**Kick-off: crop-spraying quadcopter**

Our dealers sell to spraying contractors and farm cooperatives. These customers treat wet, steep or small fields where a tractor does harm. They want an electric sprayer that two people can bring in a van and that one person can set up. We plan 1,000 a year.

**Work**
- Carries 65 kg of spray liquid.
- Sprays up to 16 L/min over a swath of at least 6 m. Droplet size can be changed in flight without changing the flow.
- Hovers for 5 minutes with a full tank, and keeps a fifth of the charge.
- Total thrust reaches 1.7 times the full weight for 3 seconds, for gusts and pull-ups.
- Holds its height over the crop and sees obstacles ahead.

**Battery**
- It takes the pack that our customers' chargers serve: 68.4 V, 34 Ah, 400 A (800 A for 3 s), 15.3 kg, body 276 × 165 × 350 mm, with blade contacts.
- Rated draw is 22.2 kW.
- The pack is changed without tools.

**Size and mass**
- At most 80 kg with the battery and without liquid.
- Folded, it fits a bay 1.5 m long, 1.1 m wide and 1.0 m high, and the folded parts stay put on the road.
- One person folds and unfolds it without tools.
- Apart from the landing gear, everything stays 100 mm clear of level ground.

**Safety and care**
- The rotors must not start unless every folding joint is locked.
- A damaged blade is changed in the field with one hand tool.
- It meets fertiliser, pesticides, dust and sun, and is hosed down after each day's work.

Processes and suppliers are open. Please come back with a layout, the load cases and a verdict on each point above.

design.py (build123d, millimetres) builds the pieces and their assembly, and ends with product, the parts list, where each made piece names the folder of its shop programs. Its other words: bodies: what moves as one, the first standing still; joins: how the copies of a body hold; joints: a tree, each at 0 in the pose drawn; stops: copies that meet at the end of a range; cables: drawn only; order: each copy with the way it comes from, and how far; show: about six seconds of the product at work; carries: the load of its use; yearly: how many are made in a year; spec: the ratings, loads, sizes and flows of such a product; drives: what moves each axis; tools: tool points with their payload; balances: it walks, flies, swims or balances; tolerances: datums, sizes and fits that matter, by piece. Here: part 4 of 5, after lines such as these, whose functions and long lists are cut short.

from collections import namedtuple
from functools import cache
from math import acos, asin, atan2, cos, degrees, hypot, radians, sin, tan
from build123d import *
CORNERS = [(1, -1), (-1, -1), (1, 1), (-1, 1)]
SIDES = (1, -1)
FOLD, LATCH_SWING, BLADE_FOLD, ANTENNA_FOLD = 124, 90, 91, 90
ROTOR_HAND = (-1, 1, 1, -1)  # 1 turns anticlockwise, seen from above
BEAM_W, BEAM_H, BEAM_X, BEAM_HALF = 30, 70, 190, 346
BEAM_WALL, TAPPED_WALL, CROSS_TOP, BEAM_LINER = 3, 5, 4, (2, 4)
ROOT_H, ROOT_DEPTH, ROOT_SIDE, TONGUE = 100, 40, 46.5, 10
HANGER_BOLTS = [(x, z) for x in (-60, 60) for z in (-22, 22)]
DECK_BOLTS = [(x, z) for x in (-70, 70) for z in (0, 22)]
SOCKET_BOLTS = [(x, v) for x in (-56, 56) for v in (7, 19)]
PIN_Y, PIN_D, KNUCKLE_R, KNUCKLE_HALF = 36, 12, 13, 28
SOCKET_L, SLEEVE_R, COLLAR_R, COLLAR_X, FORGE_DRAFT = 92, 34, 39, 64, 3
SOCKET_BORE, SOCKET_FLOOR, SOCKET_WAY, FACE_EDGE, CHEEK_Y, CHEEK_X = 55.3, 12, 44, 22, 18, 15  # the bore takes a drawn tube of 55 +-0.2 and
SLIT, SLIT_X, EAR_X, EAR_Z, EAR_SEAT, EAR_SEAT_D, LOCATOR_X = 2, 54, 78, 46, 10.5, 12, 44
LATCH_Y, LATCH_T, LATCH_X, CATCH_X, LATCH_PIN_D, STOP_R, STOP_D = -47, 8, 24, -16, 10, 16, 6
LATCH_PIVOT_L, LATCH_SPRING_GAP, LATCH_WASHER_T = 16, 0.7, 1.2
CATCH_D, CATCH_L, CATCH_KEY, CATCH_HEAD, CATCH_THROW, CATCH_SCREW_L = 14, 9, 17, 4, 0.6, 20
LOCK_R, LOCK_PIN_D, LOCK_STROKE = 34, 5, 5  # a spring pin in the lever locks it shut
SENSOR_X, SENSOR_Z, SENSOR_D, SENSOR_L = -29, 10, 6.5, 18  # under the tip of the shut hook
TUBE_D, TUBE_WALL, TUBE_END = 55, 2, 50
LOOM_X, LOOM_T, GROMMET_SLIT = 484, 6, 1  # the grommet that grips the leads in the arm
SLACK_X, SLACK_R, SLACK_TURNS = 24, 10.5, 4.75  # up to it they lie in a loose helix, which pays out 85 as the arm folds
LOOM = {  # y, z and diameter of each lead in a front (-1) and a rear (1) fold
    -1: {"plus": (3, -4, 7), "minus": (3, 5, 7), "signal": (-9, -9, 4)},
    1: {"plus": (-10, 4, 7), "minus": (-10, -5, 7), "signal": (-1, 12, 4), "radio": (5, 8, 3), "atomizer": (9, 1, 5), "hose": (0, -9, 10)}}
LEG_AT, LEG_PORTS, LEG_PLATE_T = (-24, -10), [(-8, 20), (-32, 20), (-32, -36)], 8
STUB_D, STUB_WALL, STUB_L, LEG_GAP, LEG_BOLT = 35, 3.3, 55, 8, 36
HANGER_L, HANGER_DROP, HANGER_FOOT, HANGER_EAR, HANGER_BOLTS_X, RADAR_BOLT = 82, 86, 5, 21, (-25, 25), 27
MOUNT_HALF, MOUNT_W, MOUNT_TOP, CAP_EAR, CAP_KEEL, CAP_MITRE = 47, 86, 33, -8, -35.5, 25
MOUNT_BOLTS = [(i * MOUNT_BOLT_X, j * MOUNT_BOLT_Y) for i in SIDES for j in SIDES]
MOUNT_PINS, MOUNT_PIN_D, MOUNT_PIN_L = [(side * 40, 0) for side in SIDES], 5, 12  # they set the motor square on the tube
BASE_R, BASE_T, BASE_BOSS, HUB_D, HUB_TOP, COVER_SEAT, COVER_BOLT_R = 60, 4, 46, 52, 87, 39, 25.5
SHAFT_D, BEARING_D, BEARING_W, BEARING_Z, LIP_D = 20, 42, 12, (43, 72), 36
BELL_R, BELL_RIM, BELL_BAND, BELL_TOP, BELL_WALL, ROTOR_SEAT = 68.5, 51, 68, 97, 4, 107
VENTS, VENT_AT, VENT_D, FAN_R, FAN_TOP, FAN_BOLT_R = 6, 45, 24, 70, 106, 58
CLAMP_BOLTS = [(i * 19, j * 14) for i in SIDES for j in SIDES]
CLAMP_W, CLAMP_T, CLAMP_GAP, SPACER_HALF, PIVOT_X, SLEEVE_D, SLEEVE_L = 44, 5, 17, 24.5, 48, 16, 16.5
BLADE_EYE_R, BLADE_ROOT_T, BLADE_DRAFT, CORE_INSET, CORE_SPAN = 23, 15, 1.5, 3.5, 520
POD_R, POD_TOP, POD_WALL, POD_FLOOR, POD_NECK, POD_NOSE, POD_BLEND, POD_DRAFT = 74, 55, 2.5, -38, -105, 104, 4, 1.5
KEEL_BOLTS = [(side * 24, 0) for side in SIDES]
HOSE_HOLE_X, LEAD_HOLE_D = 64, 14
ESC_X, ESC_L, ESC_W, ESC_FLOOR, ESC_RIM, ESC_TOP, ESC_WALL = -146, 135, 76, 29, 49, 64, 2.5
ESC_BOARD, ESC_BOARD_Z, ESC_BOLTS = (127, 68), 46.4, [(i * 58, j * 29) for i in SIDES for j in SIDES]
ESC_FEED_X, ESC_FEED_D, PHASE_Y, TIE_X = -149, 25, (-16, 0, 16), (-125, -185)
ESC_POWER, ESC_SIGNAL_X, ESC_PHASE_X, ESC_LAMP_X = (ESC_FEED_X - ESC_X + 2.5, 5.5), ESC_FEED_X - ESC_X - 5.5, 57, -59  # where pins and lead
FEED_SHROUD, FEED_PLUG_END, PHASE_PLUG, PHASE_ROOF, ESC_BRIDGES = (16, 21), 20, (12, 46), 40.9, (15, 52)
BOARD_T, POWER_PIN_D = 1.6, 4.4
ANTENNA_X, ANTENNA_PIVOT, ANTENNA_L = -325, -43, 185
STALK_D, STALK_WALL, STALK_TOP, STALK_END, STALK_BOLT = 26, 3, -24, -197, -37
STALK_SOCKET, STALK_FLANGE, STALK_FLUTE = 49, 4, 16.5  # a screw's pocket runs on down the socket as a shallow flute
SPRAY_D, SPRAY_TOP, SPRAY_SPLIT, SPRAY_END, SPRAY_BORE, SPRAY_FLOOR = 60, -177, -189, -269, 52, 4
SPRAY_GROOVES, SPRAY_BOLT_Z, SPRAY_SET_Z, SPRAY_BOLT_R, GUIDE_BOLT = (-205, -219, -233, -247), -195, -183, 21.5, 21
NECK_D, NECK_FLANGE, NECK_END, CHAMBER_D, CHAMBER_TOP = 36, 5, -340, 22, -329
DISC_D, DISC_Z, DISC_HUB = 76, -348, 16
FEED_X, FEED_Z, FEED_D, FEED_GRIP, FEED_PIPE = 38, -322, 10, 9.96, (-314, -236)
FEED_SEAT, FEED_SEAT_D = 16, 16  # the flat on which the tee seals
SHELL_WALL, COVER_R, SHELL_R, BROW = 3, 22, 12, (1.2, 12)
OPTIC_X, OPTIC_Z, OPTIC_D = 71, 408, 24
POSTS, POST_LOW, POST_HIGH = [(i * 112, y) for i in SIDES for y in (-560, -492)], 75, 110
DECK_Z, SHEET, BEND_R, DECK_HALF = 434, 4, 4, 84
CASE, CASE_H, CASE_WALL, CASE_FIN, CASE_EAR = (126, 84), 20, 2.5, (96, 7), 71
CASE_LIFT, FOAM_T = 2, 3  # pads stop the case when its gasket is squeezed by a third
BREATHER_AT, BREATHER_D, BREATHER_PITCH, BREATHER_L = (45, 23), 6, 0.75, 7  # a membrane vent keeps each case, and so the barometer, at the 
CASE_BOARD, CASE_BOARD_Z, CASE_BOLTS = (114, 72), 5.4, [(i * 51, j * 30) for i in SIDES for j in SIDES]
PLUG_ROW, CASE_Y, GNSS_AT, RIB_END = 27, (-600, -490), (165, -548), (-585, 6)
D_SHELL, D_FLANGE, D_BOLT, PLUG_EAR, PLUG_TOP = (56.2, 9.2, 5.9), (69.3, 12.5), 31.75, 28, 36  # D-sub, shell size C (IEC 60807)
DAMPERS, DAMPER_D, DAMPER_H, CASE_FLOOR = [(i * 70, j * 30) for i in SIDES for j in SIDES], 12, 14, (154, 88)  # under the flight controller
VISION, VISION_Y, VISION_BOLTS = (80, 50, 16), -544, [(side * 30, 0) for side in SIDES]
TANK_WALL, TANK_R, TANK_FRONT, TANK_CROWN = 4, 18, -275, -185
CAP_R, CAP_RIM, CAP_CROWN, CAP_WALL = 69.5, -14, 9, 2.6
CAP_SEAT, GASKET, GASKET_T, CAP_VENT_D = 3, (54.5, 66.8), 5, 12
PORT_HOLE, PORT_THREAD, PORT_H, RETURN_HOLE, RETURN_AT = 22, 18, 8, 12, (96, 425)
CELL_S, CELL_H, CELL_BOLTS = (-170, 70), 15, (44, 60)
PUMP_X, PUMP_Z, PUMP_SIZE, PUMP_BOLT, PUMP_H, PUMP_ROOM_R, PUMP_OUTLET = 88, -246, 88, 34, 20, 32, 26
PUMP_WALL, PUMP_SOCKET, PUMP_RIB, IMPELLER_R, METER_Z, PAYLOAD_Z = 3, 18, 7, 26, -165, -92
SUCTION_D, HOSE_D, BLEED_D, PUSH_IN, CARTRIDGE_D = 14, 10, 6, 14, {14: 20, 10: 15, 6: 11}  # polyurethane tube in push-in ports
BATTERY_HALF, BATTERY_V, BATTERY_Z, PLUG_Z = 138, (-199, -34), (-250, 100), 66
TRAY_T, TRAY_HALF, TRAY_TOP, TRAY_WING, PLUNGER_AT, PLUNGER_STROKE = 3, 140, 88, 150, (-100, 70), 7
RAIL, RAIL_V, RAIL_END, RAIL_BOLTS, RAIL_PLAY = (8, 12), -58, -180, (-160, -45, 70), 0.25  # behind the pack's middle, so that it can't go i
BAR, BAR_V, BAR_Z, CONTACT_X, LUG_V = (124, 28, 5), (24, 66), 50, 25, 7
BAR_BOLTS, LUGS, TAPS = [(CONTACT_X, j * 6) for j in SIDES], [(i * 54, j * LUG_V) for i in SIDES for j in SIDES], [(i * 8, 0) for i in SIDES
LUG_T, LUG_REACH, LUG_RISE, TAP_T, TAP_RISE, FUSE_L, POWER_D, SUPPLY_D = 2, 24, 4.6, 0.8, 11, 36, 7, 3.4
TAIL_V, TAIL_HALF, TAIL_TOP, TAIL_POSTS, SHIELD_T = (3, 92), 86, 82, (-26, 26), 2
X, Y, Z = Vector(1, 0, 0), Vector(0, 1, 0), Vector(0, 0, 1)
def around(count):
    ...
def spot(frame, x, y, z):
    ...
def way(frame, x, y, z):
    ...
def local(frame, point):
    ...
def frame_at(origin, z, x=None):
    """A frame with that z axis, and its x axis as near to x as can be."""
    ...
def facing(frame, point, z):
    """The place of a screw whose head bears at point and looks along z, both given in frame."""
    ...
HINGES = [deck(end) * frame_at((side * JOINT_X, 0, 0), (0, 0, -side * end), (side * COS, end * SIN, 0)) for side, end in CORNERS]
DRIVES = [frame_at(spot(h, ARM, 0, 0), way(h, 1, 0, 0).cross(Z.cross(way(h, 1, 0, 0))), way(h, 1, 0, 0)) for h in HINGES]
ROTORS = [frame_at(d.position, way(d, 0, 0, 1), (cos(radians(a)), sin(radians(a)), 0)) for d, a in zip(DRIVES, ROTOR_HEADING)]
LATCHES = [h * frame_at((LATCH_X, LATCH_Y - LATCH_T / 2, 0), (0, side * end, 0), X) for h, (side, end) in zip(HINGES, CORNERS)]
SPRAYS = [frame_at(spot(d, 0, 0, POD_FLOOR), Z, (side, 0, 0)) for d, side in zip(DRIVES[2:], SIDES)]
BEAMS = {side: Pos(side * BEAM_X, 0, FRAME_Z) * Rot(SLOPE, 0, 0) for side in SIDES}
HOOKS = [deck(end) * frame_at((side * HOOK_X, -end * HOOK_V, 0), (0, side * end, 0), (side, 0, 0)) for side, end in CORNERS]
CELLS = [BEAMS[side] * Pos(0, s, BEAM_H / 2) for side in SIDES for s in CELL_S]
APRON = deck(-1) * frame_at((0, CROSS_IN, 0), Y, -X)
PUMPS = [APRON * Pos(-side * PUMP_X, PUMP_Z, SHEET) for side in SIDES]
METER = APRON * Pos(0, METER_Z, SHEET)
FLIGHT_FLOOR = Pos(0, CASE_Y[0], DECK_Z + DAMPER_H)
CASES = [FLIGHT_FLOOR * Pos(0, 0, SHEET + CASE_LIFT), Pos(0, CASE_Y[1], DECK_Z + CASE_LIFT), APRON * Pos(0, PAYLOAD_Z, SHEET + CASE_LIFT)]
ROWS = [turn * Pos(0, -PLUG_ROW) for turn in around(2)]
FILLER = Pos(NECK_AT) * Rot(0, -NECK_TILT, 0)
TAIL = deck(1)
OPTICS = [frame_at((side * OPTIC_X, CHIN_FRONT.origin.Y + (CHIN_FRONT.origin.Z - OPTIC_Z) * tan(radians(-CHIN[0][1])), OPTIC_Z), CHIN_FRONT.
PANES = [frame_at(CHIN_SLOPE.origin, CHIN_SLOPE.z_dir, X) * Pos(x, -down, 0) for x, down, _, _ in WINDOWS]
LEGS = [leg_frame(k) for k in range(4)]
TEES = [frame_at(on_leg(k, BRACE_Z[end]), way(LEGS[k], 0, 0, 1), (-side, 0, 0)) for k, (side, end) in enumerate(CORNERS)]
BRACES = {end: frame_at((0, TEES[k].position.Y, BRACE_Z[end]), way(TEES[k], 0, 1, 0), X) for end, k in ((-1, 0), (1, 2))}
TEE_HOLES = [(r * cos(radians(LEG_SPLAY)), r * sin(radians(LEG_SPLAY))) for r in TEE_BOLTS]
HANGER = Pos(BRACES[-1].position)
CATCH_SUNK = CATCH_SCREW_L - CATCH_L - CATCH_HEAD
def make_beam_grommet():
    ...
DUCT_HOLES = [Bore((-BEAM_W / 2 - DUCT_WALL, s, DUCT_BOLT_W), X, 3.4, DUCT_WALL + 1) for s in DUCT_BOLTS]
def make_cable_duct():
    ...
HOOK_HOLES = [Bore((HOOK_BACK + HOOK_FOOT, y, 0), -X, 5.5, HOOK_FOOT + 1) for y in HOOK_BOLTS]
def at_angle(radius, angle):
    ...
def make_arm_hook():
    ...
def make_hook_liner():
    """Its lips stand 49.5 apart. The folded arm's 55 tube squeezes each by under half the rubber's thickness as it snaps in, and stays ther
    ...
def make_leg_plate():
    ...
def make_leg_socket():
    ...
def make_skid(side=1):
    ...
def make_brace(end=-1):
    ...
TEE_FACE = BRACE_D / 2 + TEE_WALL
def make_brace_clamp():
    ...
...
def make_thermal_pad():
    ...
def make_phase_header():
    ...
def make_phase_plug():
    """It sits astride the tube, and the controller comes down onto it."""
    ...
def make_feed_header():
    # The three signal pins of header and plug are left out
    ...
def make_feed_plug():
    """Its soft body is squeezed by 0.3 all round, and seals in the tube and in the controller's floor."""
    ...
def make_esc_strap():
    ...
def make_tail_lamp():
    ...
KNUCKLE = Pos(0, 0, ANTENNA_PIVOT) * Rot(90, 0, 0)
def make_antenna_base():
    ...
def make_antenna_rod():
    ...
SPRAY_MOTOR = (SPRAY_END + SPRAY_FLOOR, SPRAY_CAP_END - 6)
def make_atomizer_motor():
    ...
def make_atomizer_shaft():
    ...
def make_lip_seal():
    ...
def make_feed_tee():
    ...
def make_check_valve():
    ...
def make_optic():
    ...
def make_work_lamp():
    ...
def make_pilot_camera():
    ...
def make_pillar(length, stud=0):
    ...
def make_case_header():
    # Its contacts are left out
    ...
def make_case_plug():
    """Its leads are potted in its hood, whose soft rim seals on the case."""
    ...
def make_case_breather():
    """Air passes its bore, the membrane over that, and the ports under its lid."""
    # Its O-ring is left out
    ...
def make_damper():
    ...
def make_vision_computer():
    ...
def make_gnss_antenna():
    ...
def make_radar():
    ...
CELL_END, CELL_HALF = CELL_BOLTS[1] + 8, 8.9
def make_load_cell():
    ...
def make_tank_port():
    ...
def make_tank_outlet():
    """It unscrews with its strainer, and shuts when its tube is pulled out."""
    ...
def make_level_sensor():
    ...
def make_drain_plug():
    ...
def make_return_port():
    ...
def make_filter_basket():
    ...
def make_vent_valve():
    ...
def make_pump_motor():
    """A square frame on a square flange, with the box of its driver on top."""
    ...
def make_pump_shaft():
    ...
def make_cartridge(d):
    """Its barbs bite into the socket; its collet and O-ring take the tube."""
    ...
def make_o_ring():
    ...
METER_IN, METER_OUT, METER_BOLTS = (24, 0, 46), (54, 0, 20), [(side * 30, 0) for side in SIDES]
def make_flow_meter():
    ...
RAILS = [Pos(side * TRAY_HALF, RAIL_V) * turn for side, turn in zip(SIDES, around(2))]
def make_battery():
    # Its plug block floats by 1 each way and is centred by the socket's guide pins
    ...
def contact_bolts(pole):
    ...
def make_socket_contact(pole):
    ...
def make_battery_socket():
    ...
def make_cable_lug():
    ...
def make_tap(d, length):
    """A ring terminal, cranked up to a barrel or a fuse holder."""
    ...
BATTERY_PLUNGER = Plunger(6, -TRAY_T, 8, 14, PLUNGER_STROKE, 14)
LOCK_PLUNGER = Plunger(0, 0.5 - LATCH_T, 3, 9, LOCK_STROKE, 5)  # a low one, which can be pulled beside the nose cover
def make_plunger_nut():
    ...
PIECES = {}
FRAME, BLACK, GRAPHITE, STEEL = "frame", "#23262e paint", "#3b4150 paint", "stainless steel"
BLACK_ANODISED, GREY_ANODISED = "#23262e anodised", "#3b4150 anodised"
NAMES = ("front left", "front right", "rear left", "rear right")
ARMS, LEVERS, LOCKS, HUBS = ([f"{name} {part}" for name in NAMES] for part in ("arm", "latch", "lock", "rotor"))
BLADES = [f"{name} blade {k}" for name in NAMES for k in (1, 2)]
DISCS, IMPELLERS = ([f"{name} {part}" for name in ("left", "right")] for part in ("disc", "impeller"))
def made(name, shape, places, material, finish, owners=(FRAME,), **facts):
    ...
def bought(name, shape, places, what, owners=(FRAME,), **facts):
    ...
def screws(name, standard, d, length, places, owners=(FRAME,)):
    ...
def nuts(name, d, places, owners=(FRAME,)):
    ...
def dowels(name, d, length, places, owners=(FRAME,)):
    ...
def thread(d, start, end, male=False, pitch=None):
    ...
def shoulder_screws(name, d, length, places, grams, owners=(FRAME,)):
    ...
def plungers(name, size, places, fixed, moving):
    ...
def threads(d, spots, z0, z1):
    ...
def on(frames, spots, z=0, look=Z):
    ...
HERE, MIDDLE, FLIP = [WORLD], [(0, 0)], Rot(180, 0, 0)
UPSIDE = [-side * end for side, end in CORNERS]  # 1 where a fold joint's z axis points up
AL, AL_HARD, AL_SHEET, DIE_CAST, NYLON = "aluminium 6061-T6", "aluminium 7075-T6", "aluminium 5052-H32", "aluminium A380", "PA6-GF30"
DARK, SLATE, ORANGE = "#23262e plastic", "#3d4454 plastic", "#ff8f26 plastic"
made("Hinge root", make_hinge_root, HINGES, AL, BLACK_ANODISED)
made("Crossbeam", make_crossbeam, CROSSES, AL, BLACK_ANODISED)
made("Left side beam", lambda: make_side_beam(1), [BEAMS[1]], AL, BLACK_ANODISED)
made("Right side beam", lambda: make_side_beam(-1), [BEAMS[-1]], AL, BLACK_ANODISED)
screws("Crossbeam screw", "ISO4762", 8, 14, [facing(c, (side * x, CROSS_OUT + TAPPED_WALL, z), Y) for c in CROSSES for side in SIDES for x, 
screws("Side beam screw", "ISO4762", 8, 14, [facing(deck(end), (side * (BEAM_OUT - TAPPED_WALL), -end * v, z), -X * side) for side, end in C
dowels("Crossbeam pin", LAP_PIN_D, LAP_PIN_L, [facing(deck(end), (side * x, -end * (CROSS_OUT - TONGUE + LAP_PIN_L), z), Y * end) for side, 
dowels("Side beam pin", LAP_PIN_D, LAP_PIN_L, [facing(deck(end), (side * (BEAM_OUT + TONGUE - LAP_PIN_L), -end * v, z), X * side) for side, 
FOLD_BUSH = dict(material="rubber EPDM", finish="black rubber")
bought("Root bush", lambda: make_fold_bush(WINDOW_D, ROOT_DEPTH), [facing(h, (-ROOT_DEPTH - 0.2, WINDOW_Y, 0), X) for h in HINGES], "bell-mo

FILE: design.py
bought("Latch sensor", lambda: make_dowel(SENSOR_D, SENSOR_L), [facing(h, (SENSOR_X, SENSOR_L + 0.2 - ROOT_SIDE, up * SENSOR_Z), -Y) for h, up in zip(HINGES, UPSIDE)],
       "inductive proximity sensor 6.5 x 18, 12 V, NPN, 2 mm on all metals, IP67", material="stainless steel 304", finish=STEEL, grams=5)
HOLLOW_OFF = (BEAM_WALL - TAPPED_WALL) / 2

made("Beam grommet", make_beam_grommet, [BEAMS[side] * frame_at((side * HOLLOW_OFF, end * (BEAM_HALF - BEAM_LINER[1]), HOLLOW_OFF), Y * end, X) for side in SIDES for end in (-1, 1)], "rubber EPDM", "black rubber")
DUCTS = [BEAMS[1], BEAMS[-1] * Rot(0, 0, 180)]
made("Cable duct", make_cable_duct, DUCTS, "PA6", DARK)
screws("Duct screw", "ISO7380", 3, 6, [facing(d, h.at, -X) for d in DUCTS for h in DUCT_HOLES])
made("Arm hook", make_arm_hook, HOOKS, NYLON, DARK)
made("Hook liner", make_hook_liner, HOOKS, "rubber EPDM", "black rubber")
screws("Hook screw", "ISO7380", 5, 10, [facing(k, h.at, X) for k in HOOKS for h in HOOK_HOLES])

made("Leg plate", make_leg_plate, [h * Pos(0, 0, -ROOT_H / 2 - LEG_PLATE_T if up > 0 else ROOT_H / 2) for h, up in zip(HINGES, UPSIDE)], AL, BLACK)
made("Leg socket", make_leg_socket, LEGS, AL, BLACK)
screws("Leg plate screw", "ISO4762", 6, 20, [facing(h, (x, y, -up * (ROOT_H / 2 + LEG_PLATE_T)), -Z * up) for h, up in zip(HINGES, UPSIDE) for x, y in LEG_PORTS])
made("Left skid", lambda: make_skid(1), HERE, AL, BLACK_ANODISED)
made("Right skid", lambda: make_skid(-1), HERE, AL, BLACK_ANODISED)
screws("Leg bolt", "ISO7380", 6, 45, [facing(leg, (0, -up * STUB_D / 2, -LEG_BOLT), -Y * up) for leg, up in zip(LEGS, UPSIDE)])
nuts("Leg nut", 6, [facing(leg, (0, up * STUB_D / 2, -LEG_BOLT), Y * up) for leg, up in zip(LEGS, UPSIDE)])
made("Front brace", lambda: make_brace(-1), [BRACES[-1]], AL, BLACK_ANODISED)
made("Rear brace", lambda: make_brace(1), [BRACES[1]], AL, BLACK_ANODISED)
made("Brace clamp", make_brace_clamp, TEES, AL, BLACK_ANODISED)
screws("Brace screw", "ISO7380", 5, 35, [facing(t, (x, TEE_FACE, z), Y) for t in TEES for x, z in TEE_HOLES])
made("Radar hanger", make_radar_hanger, [HANGER], AL, BLACK_ANODISED)
screws("Hanger screw", "ISO7380", 5, 20, [facing(HANGER, (x, -6, HANGER_EAR), -Y) for x in HANGER_BOLTS_X])
nuts("Hanger nut", 5, [facing(HANGER, (x, 6, HANGER_EAR), Y) for x in HANGER_BOLTS_X])
bought("Radar", make_radar, [HANGER * Pos(0, 0, -HANGER_DROP)], "24 GHz terrain and obstacle radar 12 V 8 W, CAN, IP67", finish="#5a5f75 plastic", material="PC", grams=420, threads=threads(4, RADAR_BOLTS, 0, -10))
screws("Radar screw", "ISO4762", 4, 12, on([HANGER], RADAR_BOLTS, HANGER_FOOT - HANGER_DROP))

made("Arm socket", make_arm_socket, HINGES, AL, BLACK_ANODISED, ARMS)
bought("Socket bush", lambda: make_fold_bush(SOCKET_WAY, SOCKET_FLOOR + 2), [facing(h, (0.2, 0, 0), X) for h in HINGES], "bell-mouthed cable bush 38 x 44 x 14", ARMS, grams=6, **FOLD_BUSH)
bought("Hinge bush", make_hinge_bush, [facing(h, (0, PIN_Y, side * KNUCKLE_HALF), Z * side) for h in HINGES for side in SIDES], "flanged plain bush 12 x 14 x 17, PTFE-lined bronze", ARMS, material="phosphor bronze", grams=7)
bought("Hinge washer", lambda: make_washer(13, 24, 2.5), [facing(h, (0, PIN_Y, up * ROOT_H / 2), Z * up) for h, up in zip(HINGES, UPSIDE)], "ISO7089 M12", finish=STEEL)
shoulder_screws("Hinge pin", PIN_D, ROOT_H, [facing(h, (0, PIN_Y, up * (2.5 - ROOT_H / 2)), Z * up) for h, up in zip(HINGES, UPSIDE)], 112)
nuts("Hinge nut", 10, [facing(h, (0, PIN_Y, -up * ROOT_H / 2), -Z * up) for h, up in zip(HINGES, UPSIDE)])
made("Latch lever", make_latch_lever, LATCHES, AL_HARD, BLACK_ANODISED, LEVERS, threads=[thread(10, *((LOCK_R, 0, side * LATCH_T / 2) for side in SIDES), pitch=1)])
LOCK_PLACES = [facing(h, (LATCH_X + LOCK_R, LATCH_Y - LATCH_T, 0), -Y) for h in HINGES]
plungers("Lock", LOCK_PLUNGER, LOCK_PLACES, LEVERS, LOCKS)
shoulder_screws("Latch pivot", LATCH_PIN_D, LATCH_PIVOT_L, [facing(h, (LATCH_X, LATCH_Y + PIVOT_SUNK, 0), -Y) for h in HINGES], 25, ARMS)
made("Latch catch", make_latch_catch, [h * frame_at((CATCH_X, -ROOT_SIDE, -up * CATCH_THROW), -Y, X * up) for h, up in zip(HINGES, UPSIDE)], "stainless steel 420", STEEL)
shoulder_screws("Catch screw", LATCH_PIN_D, CATCH_SCREW_L, [facing(h, (CATCH_X, CATCH_SUNK - ROOT_SIDE, 0), -Y) for h in HINGES], 27)
bought("Latch spring", lambda: make_washer(10.5, 20, 0.5), [facing(h, (LATCH_X, LATCH_Y - LATCH_T, 0), -Y) for h in HINGES], "DIN137 M10", ARMS)
bought("Latch washer", lambda: make_washer(10.1, 16, LATCH_WASHER_T), [facing(h, (LATCH_X, LATCH_Y - LATCH_T - LATCH_SPRING_GAP, 0), -Y) for h in HINGES], "DIN 988 support washer 10 x 16 x 1.2", ARMS,
       material="stainless steel 304", grams=1)
bought("Latch stop", make_stop_pin, [facing(h, (LATCH_X + STOP_R, LATCH_Y + 13, 0), -Y) for h in HINGES], "ISO 8740 grooved pin 6 x 20", ARMS, material="stainless steel 304", finish=STEEL, grams=4)
screws("Collar screw", "ISO4762", 6, 20, [facing(h, (EAR_X, -EAR_SEAT, side * EAR_Z), -Y) for h in HINGES for side in SIDES], ARMS)
screws("Tube screw", "ISO7380", 5, 8, [facing(h, X * LOCATOR_X + out * SLEEVE_R, out) for h, out in zip(HINGES, (LOCATORS[1], LOCATORS[0], LOCATORS[1], LOCATORS[0]))], ARMS)
made("Front arm tube", lambda: make_arm_tube(-1), DRIVES[:2], AL_HARD, GREY_ANODISED, ARMS[:2])
made("Rear arm tube", lambda: make_arm_tube(1), DRIVES[2:], AL_HARD, GREY_ANODISED, ARMS[2:])
LOOMS = [h * frame_at((LOOM_X - up * LOOM_T / 2, 0, 0), X * up, Y) for h, up in zip(HINGES, UPSIDE)]
made("Front loom grommet", lambda: make_loom_grommet(-1), LOOMS[:2], "rubber EPDM", "black rubber", ARMS[:2])
made("Rear loom grommet", lambda: make_loom_grommet(1), LOOMS[2:], "rubber EPDM", "black rubber", ARMS[2:])

MOTOR = "frameless outrunner motor 117 x 32, 68 V 5 kW, 45 rpm/V"
made("Motor mount", make_motor_mount, DRIVES, AL, BLACK_ANODISED, ARMS)
dowels("Mount pin", MOUNT_PIN_D, MOUNT_PIN_L, on(DRIVES, MOUNT_PINS, TUBE_D / 2 - TUBE_WALL), ARMS)
made("Clamp cap", make_clamp_cap, DRIVES, AL, BLACK_ANODISED, ARMS)
bought("Lead bush", lambda: make_lead_bush(10, LEAD_HOLE_D), on(DRIVES[2:], MIDDLE, CAP_KEEL), "cable bush 10 x 14 x 10", ARMS[2:], material="rubber EPDM", finish="black rubber", grams=1)
screws("Mount screw", "ISO4762", 6, 50, on(DRIVES, MOUNT_BOLTS, CAP_EAR, -Z), ARMS)
made("Motor base", make_motor_base, DRIVES, DIE_CAST, BLACK, ARMS)
bought("Stator", make_stator, DRIVES, MOTOR, ARMS, material="copper", finish="copper", grams=1750)
bought("Magnet ring", make_magnet_ring, ROTORS, MOTOR, HUBS, material="mild steel S235", finish="nickel", grams=520)
bought("Bearing outer ring", lambda: make_washer(27.2, BEARING_D, BEARING_W), [d * Pos(0, 0, z) for d in DRIVES for z in BEARING_Z], "BEARING 6004", ARMS)
bought("Bearing inner ring", lambda: make_washer(SHAFT_D, 27, BEARING_W), [d * Pos(0, 0, z) for d in DRIVES for z in BEARING_Z], "BEARING 6004", HUBS)
made("Bearing spacer", make_bearing_spacer, DRIVES, AL, "aluminium", ARMS)
made("Inner spacer", make_inner_spacer, ROTORS, AL, "aluminium", HUBS)
made("Bearing cover", make_bearing_cover, DRIVES, NYLON, DARK, ARMS)
screws("Bearing cover screw", "ISO7380", 3, 8, on(DRIVES, COVER_BOLTS, COVER_SEAT - 3, -Z), ARMS)
made("Motor shaft", make_motor_shaft, ROTORS, "stainless steel 420", STEEL, HUBS)
bought("Circlip", make_circlip, [r * Pos(0, 0, GROOVE[0]) for r in ROTORS], "DIN 471 circlip 20 x 1.2", HUBS, material="spring steel", finish="blackened steel", grams=2)
made("Rotor bell", make_rotor_bell, ROTORS, DIE_CAST, "#4d5569 paint", HUBS)
made("Cooling cover", make_cooling_cover, ROTORS, NYLON, DARK, HUBS)
screws("Cooling cover screw", "ISO7380", 3, 16, on(ROTORS, FAN_BOLTS, FAN_TOP), HUBS)
CLAMP_TOP = ROTOR_SEAT + 2 * CLAMP_T + CLAMP_GAP
made("Clamp plate", make_clamp_plate, [r * Pos(0, 0, z) for r in ROTORS for z in (ROTOR_SEAT, CLAMP_TOP - CLAMP_T)], AL_HARD, BLACK_ANODISED, HUBS)
made("Clamp spacer", make_clamp_spacer, [r * Pos(0, 0, ROTOR_SEAT + CLAMP_T) for r in ROTORS], AL, BLACK_ANODISED, HUBS)
screws("Clamp screw", "ISO7380", 6, 40, on(ROTORS, CLAMP_BOLTS, CLAMP_TOP), HUBS)
ROOTS = [r * turn * Pos(PIVOT_X, 0, BLADE_Z) for r in ROTORS for turn in around(2)]
made("Blade sleeve", make_blade_sleeve, [b * Pos(0, 0, -CLAMP_GAP / 2) for b in ROOTS], "stainless steel 304", STEEL, HUBS)
bought("Blade washer", lambda: make_washer(SLEEVE_D + 0.2, 40, 1), [b * Pos(0, 0, z) for b in ROOTS for z in (-CLAMP_GAP / 2, BLADE_ROOT_T / 2)], "PTFE thrust washer 16 x 40 x 1", HUBS, material="PTFE", finish="white plastic", grams=2)
screws("Blade bolt", "ISO7380", 8, 40, on(ROTORS, PIVOTS, CLAMP_TOP), HUBS)
nuts("Blade nut", 8, [r * Pos(x, y, ROTOR_SEAT) * FLIP for r in ROTORS for x, y in PIVOTS], HUBS)
for blade_name, blade_hand in (("Clockwise blade", -1), ("Anticlockwise blade", 1)):
    mine = [k for k in range(8) if ROTOR_HAND[k // 2] == blade_hand]
    made(blade_name, lambda hand=blade_hand: make_blade(hand), [ROOTS[k] for k in mine], NYLON, "#2b2b38 plastic", [BLADES[k] for k in mine])
    made(f"{blade_name} core", lambda hand=blade_hand: make_blade_core(hand), [ROOTS[k] for k in mine], NYLON, "#2b2b38 plastic", [BLADES[k] for k in mine])
made("Pod", make_pod, DRIVES, NYLON, SLATE, ARMS)
screws("Front pod screw", "ISO7380", 5, 12, on(DRIVES[:2], KEEL_BOLTS, POD_FLOOR, -Z), ARMS[:2])
screws("Rear pod screw", "ISO7380", 5, 16, on(DRIVES[2:], KEEL_BOLTS, POD_FLOOR - STALK_FLANGE, -Z), ARMS[2:])

ESCS = [d * Pos(ESC_X, 0, 0) for d in DRIVES]
PLUG_BODY = dict(material="PBT-GF30 V0", finish=DARK)
bought("Feed plug", make_feed_plug, ESCS, "keyed moulded panel plug 25 mm, 2 x 150 A and 3 signals, IP67", ARMS, material="TPE", finish="black rubber", grams=24)
bought("Feed header", make_feed_header, ESCS, "keyed board header, 2 x 150 A and 3 signals", ARMS, material="copper", finish="gold", grams=8)
bought("Phase plug", make_phase_plug, ESCS, "right-angle plug, 3 x 150 A, IP67", ARMS, grams=20, **PLUG_BODY)
bought("Phase header", make_phase_header, ESCS, "board header, 3 x 150 A", ARMS, material="copper", finish="gold", grams=9)
made("ESC tray", make_esc_tray, ESCS, "PA6-GF30 V0", SLATE, ARMS)
made("ESC board", make_esc_board, [e * Pos(0, 0, ESC_BOARD_Z + BOARD_T) * FLIP for e in ESCS], "FR4", "green", ARMS)
bought("Thermal pad", make_thermal_pad, ESCS, "self-adhesive insulating thermal pad 37 x 66 x 1.25, 5 W/mK", ARMS, material="silicone", finish="light blue rubber", grams=9)
made("ESC lid", make_esc_lid, ESCS, DIE_CAST, GRAPHITE, ARMS)
screws("ESC screw", "ISO7380", 3, 25, on(ESCS, ESC_BOLTS, ESC_FLOOR, -Z), ARMS)
bought("ESC strap", make_esc_strap, [d * Pos(x, 0, 0) for d in DRIVES for x in TIE_X], "cable tie 4.8 x 370", ARMS, material="PA6", finish=DARK, grams=2, flexible=True)
bought("Tail lamp", make_tail_lamp, DRIVES[2:], "LED position lamp 12 V 1 W", ARMS[2:], material="PC", finish="#b9c45a plastic", grams=15)
ANTENNAS, RODS, ANTENNA_NAME = [d * Pos(ANTENNA_X, 0, 0) for d in DRIVES[2:]], ["left antenna", "right antenna"], "rod antenna 868 MHz with friction torque hinge"
bought("Antenna base", make_antenna_base, ANTENNAS, ANTENNA_NAME, ARMS[2:], material="PC", finish=DARK, grams=8)
bought("Antenna rod", make_antenna_rod, ANTENNAS, ANTENNA_NAME, RODS, material="PC", finish=DARK, grams=14)

SPRAY_DRIVE = "sealed brushless motor 50 x 58 with driver, 68 V 300 W, 16000 rpm, PWM input and speed output"
STALKS = [d * Pos(0, 0, POD_FLOOR) * STALK_SQUARE.inverse() for d in DRIVES[2:]]
made("Stalk mount", make_stalk_mount, STALKS, NYLON, SLATE, ARMS[2:])
made("Stalk", make_stalk, STALKS, AL, GREY_ANODISED, ARMS[2:])
screws("Stalk bolt", "ISO7380", 4, 40, [facing(s, (0, 17.35, STALK_BOLT), Y) for s in STALKS], ARMS[2:])
nuts("Stalk nut", 4, [facing(s, (0, -17.35, STALK_BOLT), -Y) for s in STALKS], ARMS[2:])
made("Atomizer cap", make_atomizer_cap, SPRAYS, AL, GREY_ANODISED, ARMS[2:])
screws("Stalk set screw", "ISO4026", 5, 16, [facing(s, out * (STALK_D / 2 + 16) + Z * SPRAY_SET_Z, out) for s in SPRAYS for out in SPRAY_SETS], ARMS[2:])
made("Atomizer body", make_atomizer_body, SPRAYS, AL, GREY_ANODISED, ARMS[2:])
screws("Atomizer screw", "ISO7380", 3, 10, [facing(s, out * (SPRAY_D / 2) + Z * SPRAY_BOLT_Z, out) for s in SPRAYS for out in SPRAY_RADIALS], ARMS[2:])
bought("Atomizer motor", make_atomizer_motor, SPRAYS, SPRAY_DRIVE, ARMS[2:], material=AL, finish=BLACK, grams=330, threads=threads(3, SPRAY_BOLTS, SPRAY_MOTOR[0], SPRAY_MOTOR[0] + 9))
bought("Atomizer shaft", make_atomizer_shaft, SPRAYS, SPRAY_DRIVE, DISCS, material="stainless steel 316", finish=STEEL, grams=50, threads=threads(4, MIDDLE, DISC_Z + 3, DISC_Z + 13))
made("Feed chamber", make_feed_chamber, SPRAYS, AL, GREY_ANODISED, ARMS[2:])
LIP_SEAL = dict(what="pressure shaft seal 8 x 16 x 5, 2 bar", material="rubber FKM", finish="black rubber", grams=2)
bought("Atomizer seal", make_lip_seal, [s * Pos(0, 0, SPRAY_END + 3) * FLIP for s in SPRAYS], owners=ARMS[2:], **LIP_SEAL)
screws("Chamber screw", "ISO4762", 3, 16, on(SPRAYS, SPRAY_BOLTS, SPRAY_END - NECK_FLANGE, -Z), ARMS[2:])
made("Spray disc", make_spray_disc, SPRAYS, "acetal (POM)", DARK, DISCS)
screws("Disc screw", "ISO7380", 4, 10, on(SPRAYS, MIDDLE, DISC_Z, -Z), DISCS)
bought("Feed tee", make_feed_tee, SPRAYS, "push-in swivel tee M10 with seal, for 10 mm pipe, with drain plug", ARMS[2:], material="PP", finish=DARK, grams=12, threads=[thread(10, (8, 0, FEED_Z), (FEED_SEAT, 0, FEED_Z), True)])
made("Feed pipe", make_feed_pipe, [s * Pos(FEED_X, 0) for s in SPRAYS], "stainless steel 316", BLACK, ARMS[2:])
bought("Check valve", make_check_valve, [s * Pos(FEED_X, 0) for s in SPRAYS], "push-in anti-drip check valve 10 mm, 0.2 bar", ARMS[2:], material="PP", finish=DARK, grams=14)
made("Hose guide", make_hose_guide, [s * Pos(0, 0, SPRAY_TOP) for s in SPRAYS], AL_SHEET, BLACK_ANODISED, ARMS[2:])
screws("Guide screw", "ISO7380", 3, 6, on(SPRAYS, GUIDE_BOLTS, SPRAY_TOP + GUIDE_T), ARMS[2:])

made("Nose deck", make_nose_deck, HERE, AL_SHEET, "aluminium")
made("Deck rib", make_deck_rib, [Plane.YZ.offset(x).location for x in (DECK_HALF - SHEET, -DECK_HALF)], AL_SHEET, "aluminium")
screws("Deck screw", "ISO7380", 5, 10, on([DECK_FLANGE], DECK_BOLTS, SHEET))
bought("Damper", make_damper, on([FLIGHT_FLOOR], DAMPERS, -DAMPER_H), "silicone gel damper 12 x 14, M4 male and female, 0.8 N/mm", material="silicone", finish="light blue rubber", grams=4,
       threads=[thread(4, (0, 0, 0), (0, 0, -6), True), *threads(4, MIDDLE, DAMPER_H, DAMPER_H - 5)])
made("Case floor", make_case_floor, [FLIGHT_FLOOR], AL_SHEET, "aluminium")
screws("Damper screw", "ISO7380", 4, 8, on([FLIGHT_FLOOR], DAMPERS, SHEET))
made("Board case", make_board_case, CASES, DIE_CAST, GRAPHITE)
bought("Case breather", make_case_breather, on(CASES, [BREATHER_AT], CASE_H), "screw-in vent M6 x 0.75 with oleophobic ePTFE membrane and O-ring, IP67, 1 L/min at 70 mbar", material="PA6", finish=DARK, grams=1,
       threads=[thread(BREATHER_D, (0, 0, 0), (0, 0, -BREATHER_L), True, BREATHER_PITCH)])
for board_name, board_shape, board_case in zip(("Flight board", "Hub board", "Payload board"), (make_flight_board, make_hub_board, make_payload_board), CASES):
    made(board_name, board_shape, [board_case * Pos(0, 0, CASE_BOARD_Z)], "FR4", "green")
screws("Board screw", "ISO7380", 3, 8, on(CASES, CASE_BOLTS, CASE_BOARD_Z, -Z))
made("Case gasket", make_case_gasket, [case * Pos(0, 0, -FOAM_T) for case in CASES], "foam", "black rubber")
CASE_ROWS = [case * row for case in CASES for row in ROWS]
bought("Case header", make_case_header, CASE_ROWS, "sealed combination D-sub board header 27W2: 25 x 7.5 A, 2 x 20 A or coaxial", material="copper", finish="nickel", grams=24,
       threads=threads(3, D_BOLTS, CASE_H - CASE_WALL, CASE_H - CASE_WALL - 8))
bought("Case plug", make_case_plug, CASE_ROWS, "coded combination D-sub plug 27W2 with potted hood and face seal, IP67", grams=32, **PLUG_BODY)
screws("Plug screw", "ISO4762", 3, 16, on(CASE_ROWS, D_BOLTS, PLUG_EAR))
screws("Case screw", "ISO7380", 4, 10, on(CASES, CASE_EARS, 3))
GNSS = [(side * GNSS_AT[0], GNSS_AT[1]) for side in SIDES]
bought("GNSS antenna", make_gnss_antenna, on(HERE, GNSS, DECK_Z), "RTK GNSS receiver with antenna 5 V 1 W", material="PC", finish="white plastic", grams=60, threads=[thread(5, (0, 0, 0), (0, 0, -12), True)])
nuts("GNSS nut", 5, on(HERE, GNSS, DECK_Z - SHEET, -Z))
bought("Lower pillar", lambda: make_pillar(POST_LOW), on(HERE, POSTS, SEAT_Z), f"hexagon spacer M4 x {POST_LOW}, female", material=AL, finish="aluminium", grams=10,
       threads=[*threads(4, MIDDLE, 0, 12), *threads(4, MIDDLE, POST_LOW, POST_LOW - 12)])
bought("Upper pillar", lambda: make_pillar(POST_HIGH, 10), on(HERE, POSTS, DECK_Z), f"hexagon spacer M4 x {POST_HIGH}, male and female", material=AL, finish="aluminium", grams=16,
       threads=[thread(4, (0, 0, 0), (0, 0, -10), True), *threads(4, MIDDLE, POST_HIGH, POST_HIGH - 12)])
made("Lower shell", make_lower_shell, HERE, "ASA", "#6c748a plastic")
screws("Shell screw", "ISO7380", 4, 12, on(HERE, POSTS, SEAT_Z - SHELL_WALL, -Z))
bought("Optic", make_optic, OPTICS, "global-shutter camera M24 with serialiser, 5 V 1 W, IP67", material=AL, finish="#14161c paint", grams=45, threads=[thread(OPTIC_D, (0, 0, 0), (0, 0, -40), True, 1.5)])
VISION_PLACE = Pos(0, VISION_Y, DECK_Z - SHEET)
bought("Vision computer", make_vision_computer, [VISION_PLACE], "stereo depth computer 12 V 7 W, two synchronised camera inputs with supply, serial output, IP67", material=AL, finish=BLACK, grams=110,
       threads=threads(4, VISION_BOLTS, 0, -8))
screws("Vision screw", "ISO7380", 4, 10, on([VISION_PLACE], VISION_BOLTS, SHEET))
bought("Optic nut", lambda: make_washer(OPTIC_D, 31, 4), [o * Pos(0, 0, -SHELL_WALL) * FLIP for o in OPTICS], "knurled lock ring M24 x 1.5", material=AL, finish="aluminium", grams=4,
       threads=[thread(OPTIC_D, (0, 0, 0), (0, 0, 4), pitch=1.5)])
bought("Work lamp", make_work_lamp, PANES[::2], "LED work lamp with driver and thermal cut-back at 80 C, 24 to 80 V, 20 W, IP67", material=AL, finish="#1b1d28 paint", grams=85, threads=threads(3, PANE_BOLTS[0], -SHELL_WALL, -SHELL_WALL - 6))
bought("Pilot camera", make_pilot_camera, PANES[1:2], "FPV camera with video link 12 V 4 W, IP67", material=AL, finish="#1b1d28 paint", grams=90, threads=threads(3, PANE_BOLTS[1], -SHELL_WALL, -SHELL_WALL - 6))
screws("Window screw", "ISO7380", 3, 8, [pane * Pos(x, y) for pane, bolts in zip(PANES, PANE_BOLTS) for x, y in bolts])
made("Nose cover", make_nose_cover, HERE, "ASA", ORANGE)
screws("Cover screw", "ISO7380", 4, 12, on(HERE, POSTS, WELL_Z + SHELL_WALL))

FEET = [cell * Rot(0, 0, 0 if k < len(CELL_S) else 180) for k, cell in enumerate(CELLS)]
bought("Load cell", make_load_cell, CELLS, "bending-beam load cell 50 kg", material=AL_HARD, finish="aluminium", grams=55, threads=[thread(5, (-CELL_HALF, 0, CELL_H / 2 + 1), (CELL_HALF, 0, CELL_H / 2 + 1))])
screws("Cell screw", "ISO7380", 5, 20, on(CELLS, [(0, y) for y in CELL_BOLTS], CELL_H))
made("Tank", make_tank, [FILLER], "HDPE", "#d9dce6 plastic")
made("Tank foot", make_tank_foot, FEET, "HDPE", "#d9dce6 plastic")
screws("Foot screw", "ISO7380", 5, 16, [facing(f, (13.15, 0, CELL_H / 2 + 1), X) for f in FEET])
PORT_MALE = dict(material="PP", finish=DARK, threads=[thread(PORT_THREAD, (0, 0, PORT_H), (0, 0, -TANK_WALL), True, 1.5)])
bought("Tank port", make_tank_port, TANK_PORTS, "spin-weld port M18 x 1.5", material="HDPE", finish="#d9dce6 plastic", grams=3, threads=[thread(PORT_THREAD, (0, 0, PORT_H), (0, 0, -TANK_WALL), pitch=1.5)])
bought("Tank outlet", make_tank_outlet, OUTLETS, "self-closing push-in fitting M18 x 1.5 for 14 mm tube, with strainer and FKM seal", grams=10, **PORT_MALE)
bought("Level sensor", make_level_sensor, [LEVEL_SENSOR], "float level switch M18 x 1.5 with FKM seal, 5 V", grams=20, **PORT_MALE)
bought("Drain plug", make_drain_plug, [DRAIN], "screw plug M18 x 1.5 with FKM seal", grams=5, **PORT_MALE)
bought("Return port", make_return_port, RETURNS, "spin-weld self-closing push-in port for 6 mm tube", material="HDPE", finish=DARK, grams=3)
bought("Filter basket", make_filter_basket, [FILLER], "tank filter basket 97 mm", material="PP", finish=DARK, grams=40)
made("Filler cap", make_filler_cap, [FILLER], "PP", SLATE)
made("Cap gasket", make_cap_gasket, [FILLER * Pos(0, 0, CAP_SEAT - GASKET_T)], "foam", "black rubber")  # soft closed-cell EPDM (ASTM D1056 2A1)
bought("Vent valve", make_vent_valve, [FILLER * Pos(0, 0, CAP_CROWN)], "push-in one-way vent valve 12 mm, 30 L/min at 10 mbar", material="rubber FKM", finish="black rubber", grams=2)

PUMP_DRIVE = "sealed brushless motor with driver, square frame 72 x 62, 68 V 200 W, 8000 rpm, PWM input and speed output"
made("Pump carrier", make_pump_carrier, [APRON], AL_SHEET, "#2f3446 paint")
GROMMET = dict(material="rubber EPDM", finish="black rubber", grams=1)
bought("Small grommet", lambda: make_sheet_grommet(LEAD_HOLE_D), [*on([APRON], APRON_LEADS, SHEET), Pos(*RADAR_WAY, DECK_Z)], "push-in grommet 8 x 14", **GROMMET)
bought("Large grommet", lambda: make_sheet_grommet(CHIN_WAY_D), on(HERE, CHIN_WAYS, DECK_Z), "push-in grommet 19 x 25", **GROMMET)
screws("Carrier screw", "ISO7380", 5, 10, on([APRON], HANGER_BOLTS, SHEET))

bought("Pump motor", make_pump_motor, PUMPS, PUMP_DRIVE, material=AL, finish=BLACK, grams=480, threads=threads(4, PUMP_BOLTS, -SHEET, -SHEET - 10))
bought("Pump shaft", make_pump_shaft, PUMPS, PUMP_DRIVE, IMPELLERS, material="stainless steel 316", finish=STEEL, grams=26, threads=threads(3, MIDDLE, IMPELLER_Z + 5, IMPELLER_Z - 3))
made("Pump body", make_pump_body, PUMPS, "PP-GF30", DARK)
bought("Pump seal", make_lip_seal, PUMPS, **LIP_SEAL)
made("Impeller", make_impeller, PUMPS, "acetal (POM)", "white plastic", IMPELLERS)
screws("Impeller screw", "ISO7380", 3, 8, on(PUMPS, MIDDLE, IMPELLER_Z + 7), IMPELLERS)
bought("Pump O-ring", make_o_ring, on(PUMPS, MIDDLE, PUMP_H - 0.75), f"ORING {2 * RING_R - RING_CORD}x{RING_CORD}", material="rubber FKM")
made("Pump cover", make_pump_cover, PUMPS, "PP-GF30", DARK)
for port_name, port_d in (("Inlet cartridge", SUCTION_D), ("Outlet cartridge", HOSE_D), ("Bleed cartridge", BLEED_D)):
    bought(port_name, lambda d=port_d: make_cartridge(d), on(PUMPS, PUMP_PORTS[port_d][:1], PORT_TOP), f"barbed push-in cartridge for {port_d} mm tube, FKM seals", material="acetal (POM)", finish=DARK, grams=4)
screws("Pump screw", "ISO4762", 4, 35, on(PUMPS, PUMP_BOLTS, PUMP_H + PUMP_WALL))
bought("Flow meter", make_flow_meter, [METER], "two-channel electromagnetic flow meter 20 L/min, 5 V, push-in ports 10 mm", material="PP", finish=DARK, grams=160, threads=threads(4, METER_BOLTS, 0, 9))
screws("Meter screw", "ISO7380", 4, 12, on([METER], METER_BOLTS, -SHEET, -Z))

PLUNGER = facing(TAIL, (TRAY_HALF + TRAY_T, *PLUNGER_AT), X)
BARS = [TAIL * Pos(0, v, BAR_Z) * turn for v, turn in zip(BAR_V, around(2))]
LUG_PLACES, TAP_PLACES = ([bar * Pos(x, y, BAR[2]) * Rot(0, 0, 0 if x > 0 else 180) for bar in BARS for x, y in spots] for spots in (LUGS, TAPS))
made("Battery tray", make_battery_tray, [TAIL], AL_SHEET, BLACK, threads=[thread(10, (TRAY_HALF + TRAY_T, *PLUNGER_AT), (TRAY_HALF, *PLUNGER_AT), pitch=1)])
screws("Tray screw", "ISO7380", 5, 8, [facing(TAIL, (x, TRAY_BACK, z), -Y) for x, z in HANGER_BOLTS])
made("Battery rail", make_battery_rail, [TAIL * rail for rail in RAILS], AL, BLACK_ANODISED)
screws("Rail screw", "ISO7380", 5, 10, [facing(TAIL * rail, (TRAY_T, 0, z), X) for rail in RAILS for z in RAIL_BOLTS])
plungers("Plunger", BATTERY_PLUNGER, [PLUNGER], [FRAME], ["battery catch"])
bought("Plunger nut", make_plunger_nut, [PLUNGER], "ISO4035 M10x1", finish=STEEL)
made("Bus shield", make_bus_shield, [TAIL * Pos(0, 0, BEAM_H / 2)], "PC V0", DARK)
SOCKET_NAME = "blade battery socket 100 V 400 A with guide pins, CAN contacts and terminal block"
bought("Battery socket", make_battery_socket, [TAIL], SOCKET_NAME, material="PBT-GF30 V0", finish=DARK, grams=190,
       threads=threads(4, [(x, TAIL_MIDDLE) for x in TAIL_POSTS], TAIL_TOP - POD_WALL, TAIL_TOP - 14))
bought("Plus contact", lambda: make_socket_contact(0), [TAIL], SOCKET_NAME, material="copper", finish="silver", grams=93, threads=threads(6, contact_bolts(0), BAR_Z, BAR_Z - 8))
bought("Minus contact", lambda: make_socket_contact(1), [TAIL], SOCKET_NAME, material="copper", finish="silver", grams=126, threads=threads(6, contact_bolts(1), BAR_Z, BAR_Z - 8))
screws("Socket screw", "ISO4762", 4, 12, on([TAIL], [(x, -v) for x, v in SOCKET_BOLTS], TAIL_FLOOR + 6))
made("Bus bar", make_bus_bar, BARS, "copper", "tin")
screws("Bar screw", "ISO7380", 6, 12, on(BARS, BAR_BOLTS, BAR[2]))
bought("Cable lug", make_cable_lug, LUG_PLACES, "tubular cable lug 10 mm2, M5", material="copper", finish="tin", grams=6)
screws("Lug screw", "ISO7380", 5, 8, on(LUG_PLACES, MIDDLE, LUG_T))
bought("Tap fuse", lambda: make_tap(9, FUSE_L), TAP_PLACES[:2], "in-line fuse 20 A 125 V DC with ring terminal M4", material="copper", finish="tin", grams=7)
bought("Tap terminal", lambda: make_tap(5, 16), TAP_PLACES[2:], "ring terminal 2.5 mm2, M4", material="copper", finish="tin", grams=2)
screws("Tap screw", "ISO7380", 4, 5, on(TAP_PLACES, MIDDLE, TAP_T))
made("Tail grommet", make_tail_grommet, [TAIL * frame_at((side * (TAIL_HALF - TAIL_GROMMET_T - 0.3), v, 0), X * side, Y * side) for side in SIDES for v in BAR_V], "rubber EPDM", "black rubber")
made("Tail cover", make_tail_cover, [TAIL], "PC-ABS V0", ORANGE)
screws("Tail screw", "ISO7380", 4, 10, on([TAIL], [(x, TAIL_MIDDLE) for x in TAIL_POSTS], TAIL_TOP))
bought("Battery", make_battery, [TAIL], "lithium smart battery 18S 68.4 V 34 Ah 400 A, with protection board, thermistor, fuse, main switch and isolated CAN", ["battery"], material="PC-ABS V0", finish="#474c58 plastic", grams=15300)


def copies(name):
    shape = PIECES[name].shape()
    return [place * shape for place in PIECES[name].places]


def named(name, share=0, of=1):
    """The names of a piece's copies: all, or one of several equal shares."""
    each = len(PIECES[name].places) // of
    return [f"{name}-{k + 1}" for k in range(share * each, (share + 1) * each)]


def place_of(copy):
    name, _, number = copy.rpartition("-")
    return PIECES[name].places[int(number) - 1]


BODIES = {FRAME: []}
for piece_name, listed in PIECES.items():
    for copy_name, owner in zip(named(piece_name), listed.owners):
        BODIES.setdefault(owner, []).append(copy_name)

# ---------------------------------------------------------------- joins and joints

TUBES = named("Front arm tube") + named("Rear arm tube")
LOOM_GROMMETS = named("Front loom grommet") + named("Rear loom grommet")
BOARDS = ["Flight board-1", "Hub board-1", "Payload board-1"]
SKIDS, SIDE_BEAMS = ["Left skid-1", "Right skid-1"], ["Left side beam-1", "Right side beam-1"]
BLADE_COPIES = named("Clockwise blade", 0, 2) + named("Anticlockwise blade") + named("Clockwise blade", 1, 2)
CORE_COPIES = [copy.replace("-", " core-") for copy in BLADE_COPIES]


def joined(first, second, how):
    """Joins copies in order, several to one where there are more of them."""
    first, second = (named(v) if isinstance(v, str) else v for v in (first, second))
    return [[copy, second[k * len(second) // len(first)], how] for k, copy in enumerate(first)]


JOINS = [
    *joined("Hook liner", "Arm hook", "glue"), *joined("Leg socket", "Leg plate", "weld"), *joined("Brace clamp", SKIDS * 2, "clamp"), *joined("Radar hanger", "Front brace", "clamp"),
    *joined("Hinge bush", "Arm socket", "press"), *joined("Latch stop", "Arm socket", "press"), *joined("Arm socket", TUBES, "glue"), *joined("Arm socket", TUBES, "clamp"),
    *joined("Motor mount", TUBES, "clamp"), *joined("Clamp cap", TUBES, "clamp"), *joined("Stator", "Motor base", "glue"), *joined("Bearing outer ring", "Motor base", "press"),
    *joined("Magnet ring", "Rotor bell", "glue"), *joined("Motor shaft", "Rotor bell", "press"), *joined("Bearing inner ring", "Motor shaft", "press"), *joined("Circlip", "Motor shaft", "snap"),
    *joined("ESC strap", TUBES, "tie"), *joined("ESC strap", "ESC lid", "tie"), *joined("Tail lamp", TUBES[2:], "glue"), *joined("Antenna base", TUBES[2:], "glue"),
    *joined("Atomizer seal", "Feed chamber", "press"), *joined("Pump seal", "Pump body", "press"),
    *joined("Feed pipe", "Feed tee", "press"), *joined("Check valve", "Feed pipe", "press"),  # the toothed collets of push-in ports hold these
    *joined("Tank foot", "Tank", "weld"), *joined("Tank port", "Tank", "weld"), *joined("Return port", "Tank", "weld"), *joined("Filler cap", "Tank", "snap"),
    *joined("Cap gasket", "Filler cap", "press"), *joined("Vent valve", "Filler cap", "press"), *joined("Filter basket", "Tank", "rests"), *joined("Thermal pad", "ESC lid", "glue"),
    *joined(LOOM_GROMMETS, TUBES, "press"), *joined("Lead bush", named("Clamp cap", 1, 2), "press"), *joined("Small grommet", ["Pump carrier-1", "Pump carrier-1", "Nose deck-1"], "press"),
    *joined("Large grommet", "Nose deck", "press"), *joined("Feed plug", TUBES, "press"), *joined("Beam grommet", SIDE_BEAMS, "press"),
    *joined("Feed header", "ESC board", "solder"), *joined("Phase header", "ESC board", "solder"), *joined("Mount pin", "Motor mount", "press"), *joined(BLADE_COPIES, CORE_COPIES, "overmould"),
    *joined("Crossbeam pin", "Hinge root", "press"), *joined("Side beam pin", "Hinge root", "press"), *joined("Latch sensor", "Hinge root", "glue"),
    *joined("Root bush", "Hinge root", "press"), *joined("Socket bush", "Arm socket", "press"),
    *joined("Inlet cartridge", "Pump cover", "press"), *joined("Outlet cartridge", "Pump cover", "press"), *joined("Bleed cartridge", "Pump cover", "press"),
    *joined("Tail grommet", "Bus shield", "glue"), *joined("Case gasket", "Board case", "glue"), *joined("Case header", BOARDS, "solder"), *joined("Deck rib", "Nose deck", "weld")]


def joint(name, on, moves, frame, kind="hinge", **more):
    return {"name": name, "type": kind, "on": on, "moves": moves, "at": frame.position, "axis": way(frame, 0, 0, 1), **more}


def parked(k):
    """The rotor across its arm and both blades laid back along it, a little away from the body."""
    heading = local(DRIVES[k], spot(ROTORS[k], 1, 0, 0))
    turn = (90 + 10 * UPSIDE[k] - degrees(atan2(heading.Y, heading.X))) % 360
    return {HUBS[k]: round(turn), BLADES[2 * k]: 90, BLADES[2 * k + 1]: -90}


FOLDS = [f"{name} fold" for name in NAMES]


def ready_to_fold(k):
    """The front arm folds first, and the rear arm then swings in above it."""
    first = {**ready_to_fold(k - 2), FOLDS[k - 2]: FOLD, RODS[k - 2]: ANTENNA_FOLD} if k > 1 else {}
    return {**first, **parked(k), LOCKS[k]: LOCK_STROKE, LEVERS[k]: LATCH_SWING}


JOINTS = [
    *[joint(FOLDS[k], FRAME, ARMS[k], HINGES[k] * Pos(0, PIN_Y, 0), range=[0, FOLD], after=ready_to_fold(k), holds_by=[f"Latch lever-{k + 1}", f"Latch catch-{k + 1}"]) for k in range(4)],
    *[joint(LEVERS[k], ARMS[k], LEVERS[k], LATCHES[k], range=[0, LATCH_SWING], after={LOCKS[k]: LOCK_STROKE}, holds_by=[f"Lock pin-{k + 1}", f"Arm socket-{k + 1}"]) for k in range(4)],
    *[joint(LOCKS[k], LEVERS[k], LOCKS[k], LOCK_PLACES[k], "slide", range=[0, LOCK_STROKE], holds_by=[f"Lock body-{k + 1}", f"Lock pin-{k + 1}"]) for k in range(4)],
    *[joint(HUBS[k], ARMS[k], HUBS[k], ROTORS[k]) for k in range(4)],
    *[joint(BLADES[k], HUBS[k // 2], BLADES[k], ROOTS[k], range=[-BLADE_FOLD, BLADE_FOLD], holds_by=[f"Blade washer-{2 * k + 1}", BLADE_COPIES[k]]) for k in range(8)],
    *[joint(DISCS[k], ARMS[k + 2], DISCS[k], SPRAYS[k]) for k in range(2)],
    *[joint(IMPELLERS[k], FRAME, IMPELLERS[k], PUMPS[k]) for k in range(2)],
    *[joint(RODS[k], ARMS[k + 2], RODS[k], ANTENNAS[k] * KNUCKLE * FLIP, range=[0, ANTENNA_FOLD], holds_by=[f"Antenna base-{k + 1}", f"Antenna rod-{k + 1}"]) for k in range(2)],
    joint("battery catch", FRAME, "battery catch", PLUNGER, "slide", range=[0, PLUNGER_STROKE], holds_by=["Plunger body-1", "Plunger pin-1"]),
    joint("battery", FRAME, "battery", TAIL * Pos(0, sum(BATTERY_V) / 2, 0), "slide", range=[0, 360], after={"battery catch": PLUNGER_STROKE}, comes_out=True, holds_by=["Plunger pin-1", "Battery-1"])]
STOPS = [
    *[{"joint": FOLDS[k], "at": at, "between": pair} for k in range(4) for at, pair in ((0, [f"Arm socket-{k + 1}", f"Hinge root-{k + 1}"]), (FOLD, [TUBES[k], f"Hook liner-{k + 1}"]))],
    *[{"joint": LEVERS[k], "at": at, "between": [f"Latch lever-{k + 1}", f"Latch stop-{k + 1}"]} for k in range(4) for at in (0, LATCH_SWING)],
    *[{"joint": BLADES[k], "at": side * BLADE_FOLD, "between": [BLADE_COPIES[k], f"Clamp spacer-{k // 2 + 1}"]} for k in range(8) for side in SIDES],
    {"joint": "battery", "at": 0, "between": ["Battery-1", "Battery tray-1"]}]
# At 140 kg a rotor hovers at 1790 rpm with 345 N, 22.6 N m and 4.2 kW. Its rated 24 N m turn it at 1850 rpm, with 4.65 kW of the motor's 5 kW.
# The peak is for 3 s: 660 N for 41 N m at 2400 rpm.
# A pump gives 12 L/min at 8000 rpm. A disc throws 10 L/min at 7000 rpm, and 4 L/min at 16000.
DRIVEN = [
    *[{"joint": HUBS[k], "by": [f"Stator-{k + 1}", f"Magnet ring-{k + 1}"], "rated": 24, "peak": 42, "speed": 2400 * 6, "brake": False} for k in range(4)],
    *[{"joint": DISCS[k], "by": [f"Atomizer motor-{k + 1}", f"Atomizer shaft-{k + 1}"], "rated": 0.18, "peak": 0.4, "speed": 16000 * 6, "brake": False} for k in range(2)],
    *[{"joint": IMPELLERS[k], "by": [f"Pump motor-{k + 1}", f"Pump shaft-{k + 1}"], "rated": 0.24, "peak": 0.5, "speed": 8000 * 6, "brake": False} for k in range(2)]]

# ---------------------------------------------------------------- cables

# Where each lead leaves the plug of its case: (x, row).
FLIGHT_PLUGS = {"left GNSS": (22, -1), "pilot camera": (8, -1), "vision": (-8, -1), "right GNSS": (-22, -1),
                "front left": (24, 1), "rear left": (16, 1), "left radio": (9, 1), "hub": (0, 1), "right radio": (-9, 1), "rear right": (-16, 1), "front right": (-24, 1)}
HUB_PLUGS = {"left lamp": (22, -1), "radar": (11, -1), "flight": (0, -1), "payload": (-11, -1), "right lamp": (-22, -1),
             "front left": (24, 1), "rear left": (17, 1), "supply": (3, 1), "battery": (-8, 1), "rear right": (-17, 1), "front right": (-24, 1)}
PAYLOAD_PLUGS = {"front left cell": (-24, 1), "rear left cell": (-17, 1), "supply": (-5, 1), "hub": (8, 1), "rear right cell": (17, 1), "front right cell": (24, 1),
                 "left atomizer": (-24, -1), "left pump": (-15, -1), "meter": (-5, -1), "level": (5, -1), "right pump": (15, -1), "right atomizer": (24, -1)}
RED, INK, HOSE = "red rubber", "black rubber", "clear"


def slack(arm, start):
    """The points of a lead's helix, a quarter turn apart; it opens and closes over three quarters."""
    hinge, count = HINGES[ARMS.index(arm)], round(4 * SLACK_TURNS)
    _, y, z = local(hinge, start)

    def point(n):
        across, up = at_angle(SLACK_R * sin(radians(30 * min(3, n, count - n))), 90 * n)
        return spot(hinge, SLACK_X + (LOOM_X - 20 - SLACK_X) * n / count, y + across, z + up)

    helix = [[arm, point(n), (point(n + 0.01) - point(n - 0.01)).normalized()] for n in range(count + 1)]
    return [*helix, [arm, spot(hinge, LOOM_X - LOOM_T / 2, y, z), way(hinge, 1, 0, 0)]]


def lead(d, finish, *stretches):
    """A cable along stretches (body, frame, corner, corner, ...), with every corner rounded."""
    corners = [(body, spot(frame, *point)) for body, frame, *points in stretches for point in points]
    ways = [(b[1] - a[1]).normalized() for a, b in zip(corners, corners[1:])]
    through = [[*corners[0], ways[0]]]
    for (body, point), before, after in zip(corners[1:], ways, ways[1:]):
        leg = max(3.3 * d * tan(acos(min(1, before.dot(after))) / 2), 1)
        if body != through[-1][0]:
            through += slack(body, point)
        if (point - before * leg - through[-1][1]).dot(before) > 1:
            through.append([body, point - before * leg, before])
        through.append([body, point + after * leg, after])
    if (corners[-1][1] - through[-1][1]).dot(ways[-1]) < 1:
        through.pop()
    return {"d": d, "finish": finish, "through": [*through, [*corners[-1], ways[-1]]]}


def plug(case, plugs, name, rise, dx=0):
    """Straight up from the plug of a case."""
    x, row = plugs[name]
    return FRAME, CASES[case], (x + dx, row * PLUG_ROW, PLUG_TOP), (x + dx, row * PLUG_ROW, rise)


def backward(*stretches):
    return [(body, frame, *points[::-1]) for body, frame, *points in stretches[::-1]]


def across_fold(k, name):
    """Through the window of the root, and on through the grommet in the arm's tube."""
    y, z, _ = LOOM[CORNERS[k][1]][name]
    return (FRAME, HINGES[k], (-ROOT_DEPTH - 14, y, z * UPSIDE[k])), (ARMS[k], HINGES[k], (LOOM_X + 8, y, z * UPSIDE[k]))


def to_controller(k, x, y):
    return ARMS[k], DRIVES[k], (ESC_X + x - 90, y, -4), (ESC_X + x, y, -4), (ESC_X + x, y, FEED_PLUG_END)


def power_lead(k, pole):
    side, end = CORNERS[k]
    v, lane = BAR_V[pole] + end * LUG_V, 9 * pole
    start = (FRAME, TAIL, (side * (LUGS[0][0] + 13), v, LUG_Z))
    if end > 0:
        route = [(FRAME, TAIL, (side * (151 + lane), v, LUG_Z), (side * (151 + lane), -88 - lane, LUG_Z), (side * (151 + lane), -88 - lane, 4 - lane), (side * (151 + lane), -46, 4 - lane))]
    else:
        route = [(FRAME, TAIL, (side * 120, v, LUG_Z), (side * 185, v - 6, 68 + lane), (side * 185, -18, 68 + lane)), (FRAME, BEAMS[side], (side * -5, BEAM_HALF - 4, 4 + lane), (side * -1, 11 - BEAM_HALF, -4 + lane))]
    return lead(POWER_D, (RED, INK)[pole], start, *route, *across_fold(k, ("plus", "minus")[pole]), to_controller(k, ESC_POWER[0], ESC_POWER[1] * (1 - 2 * pole)))
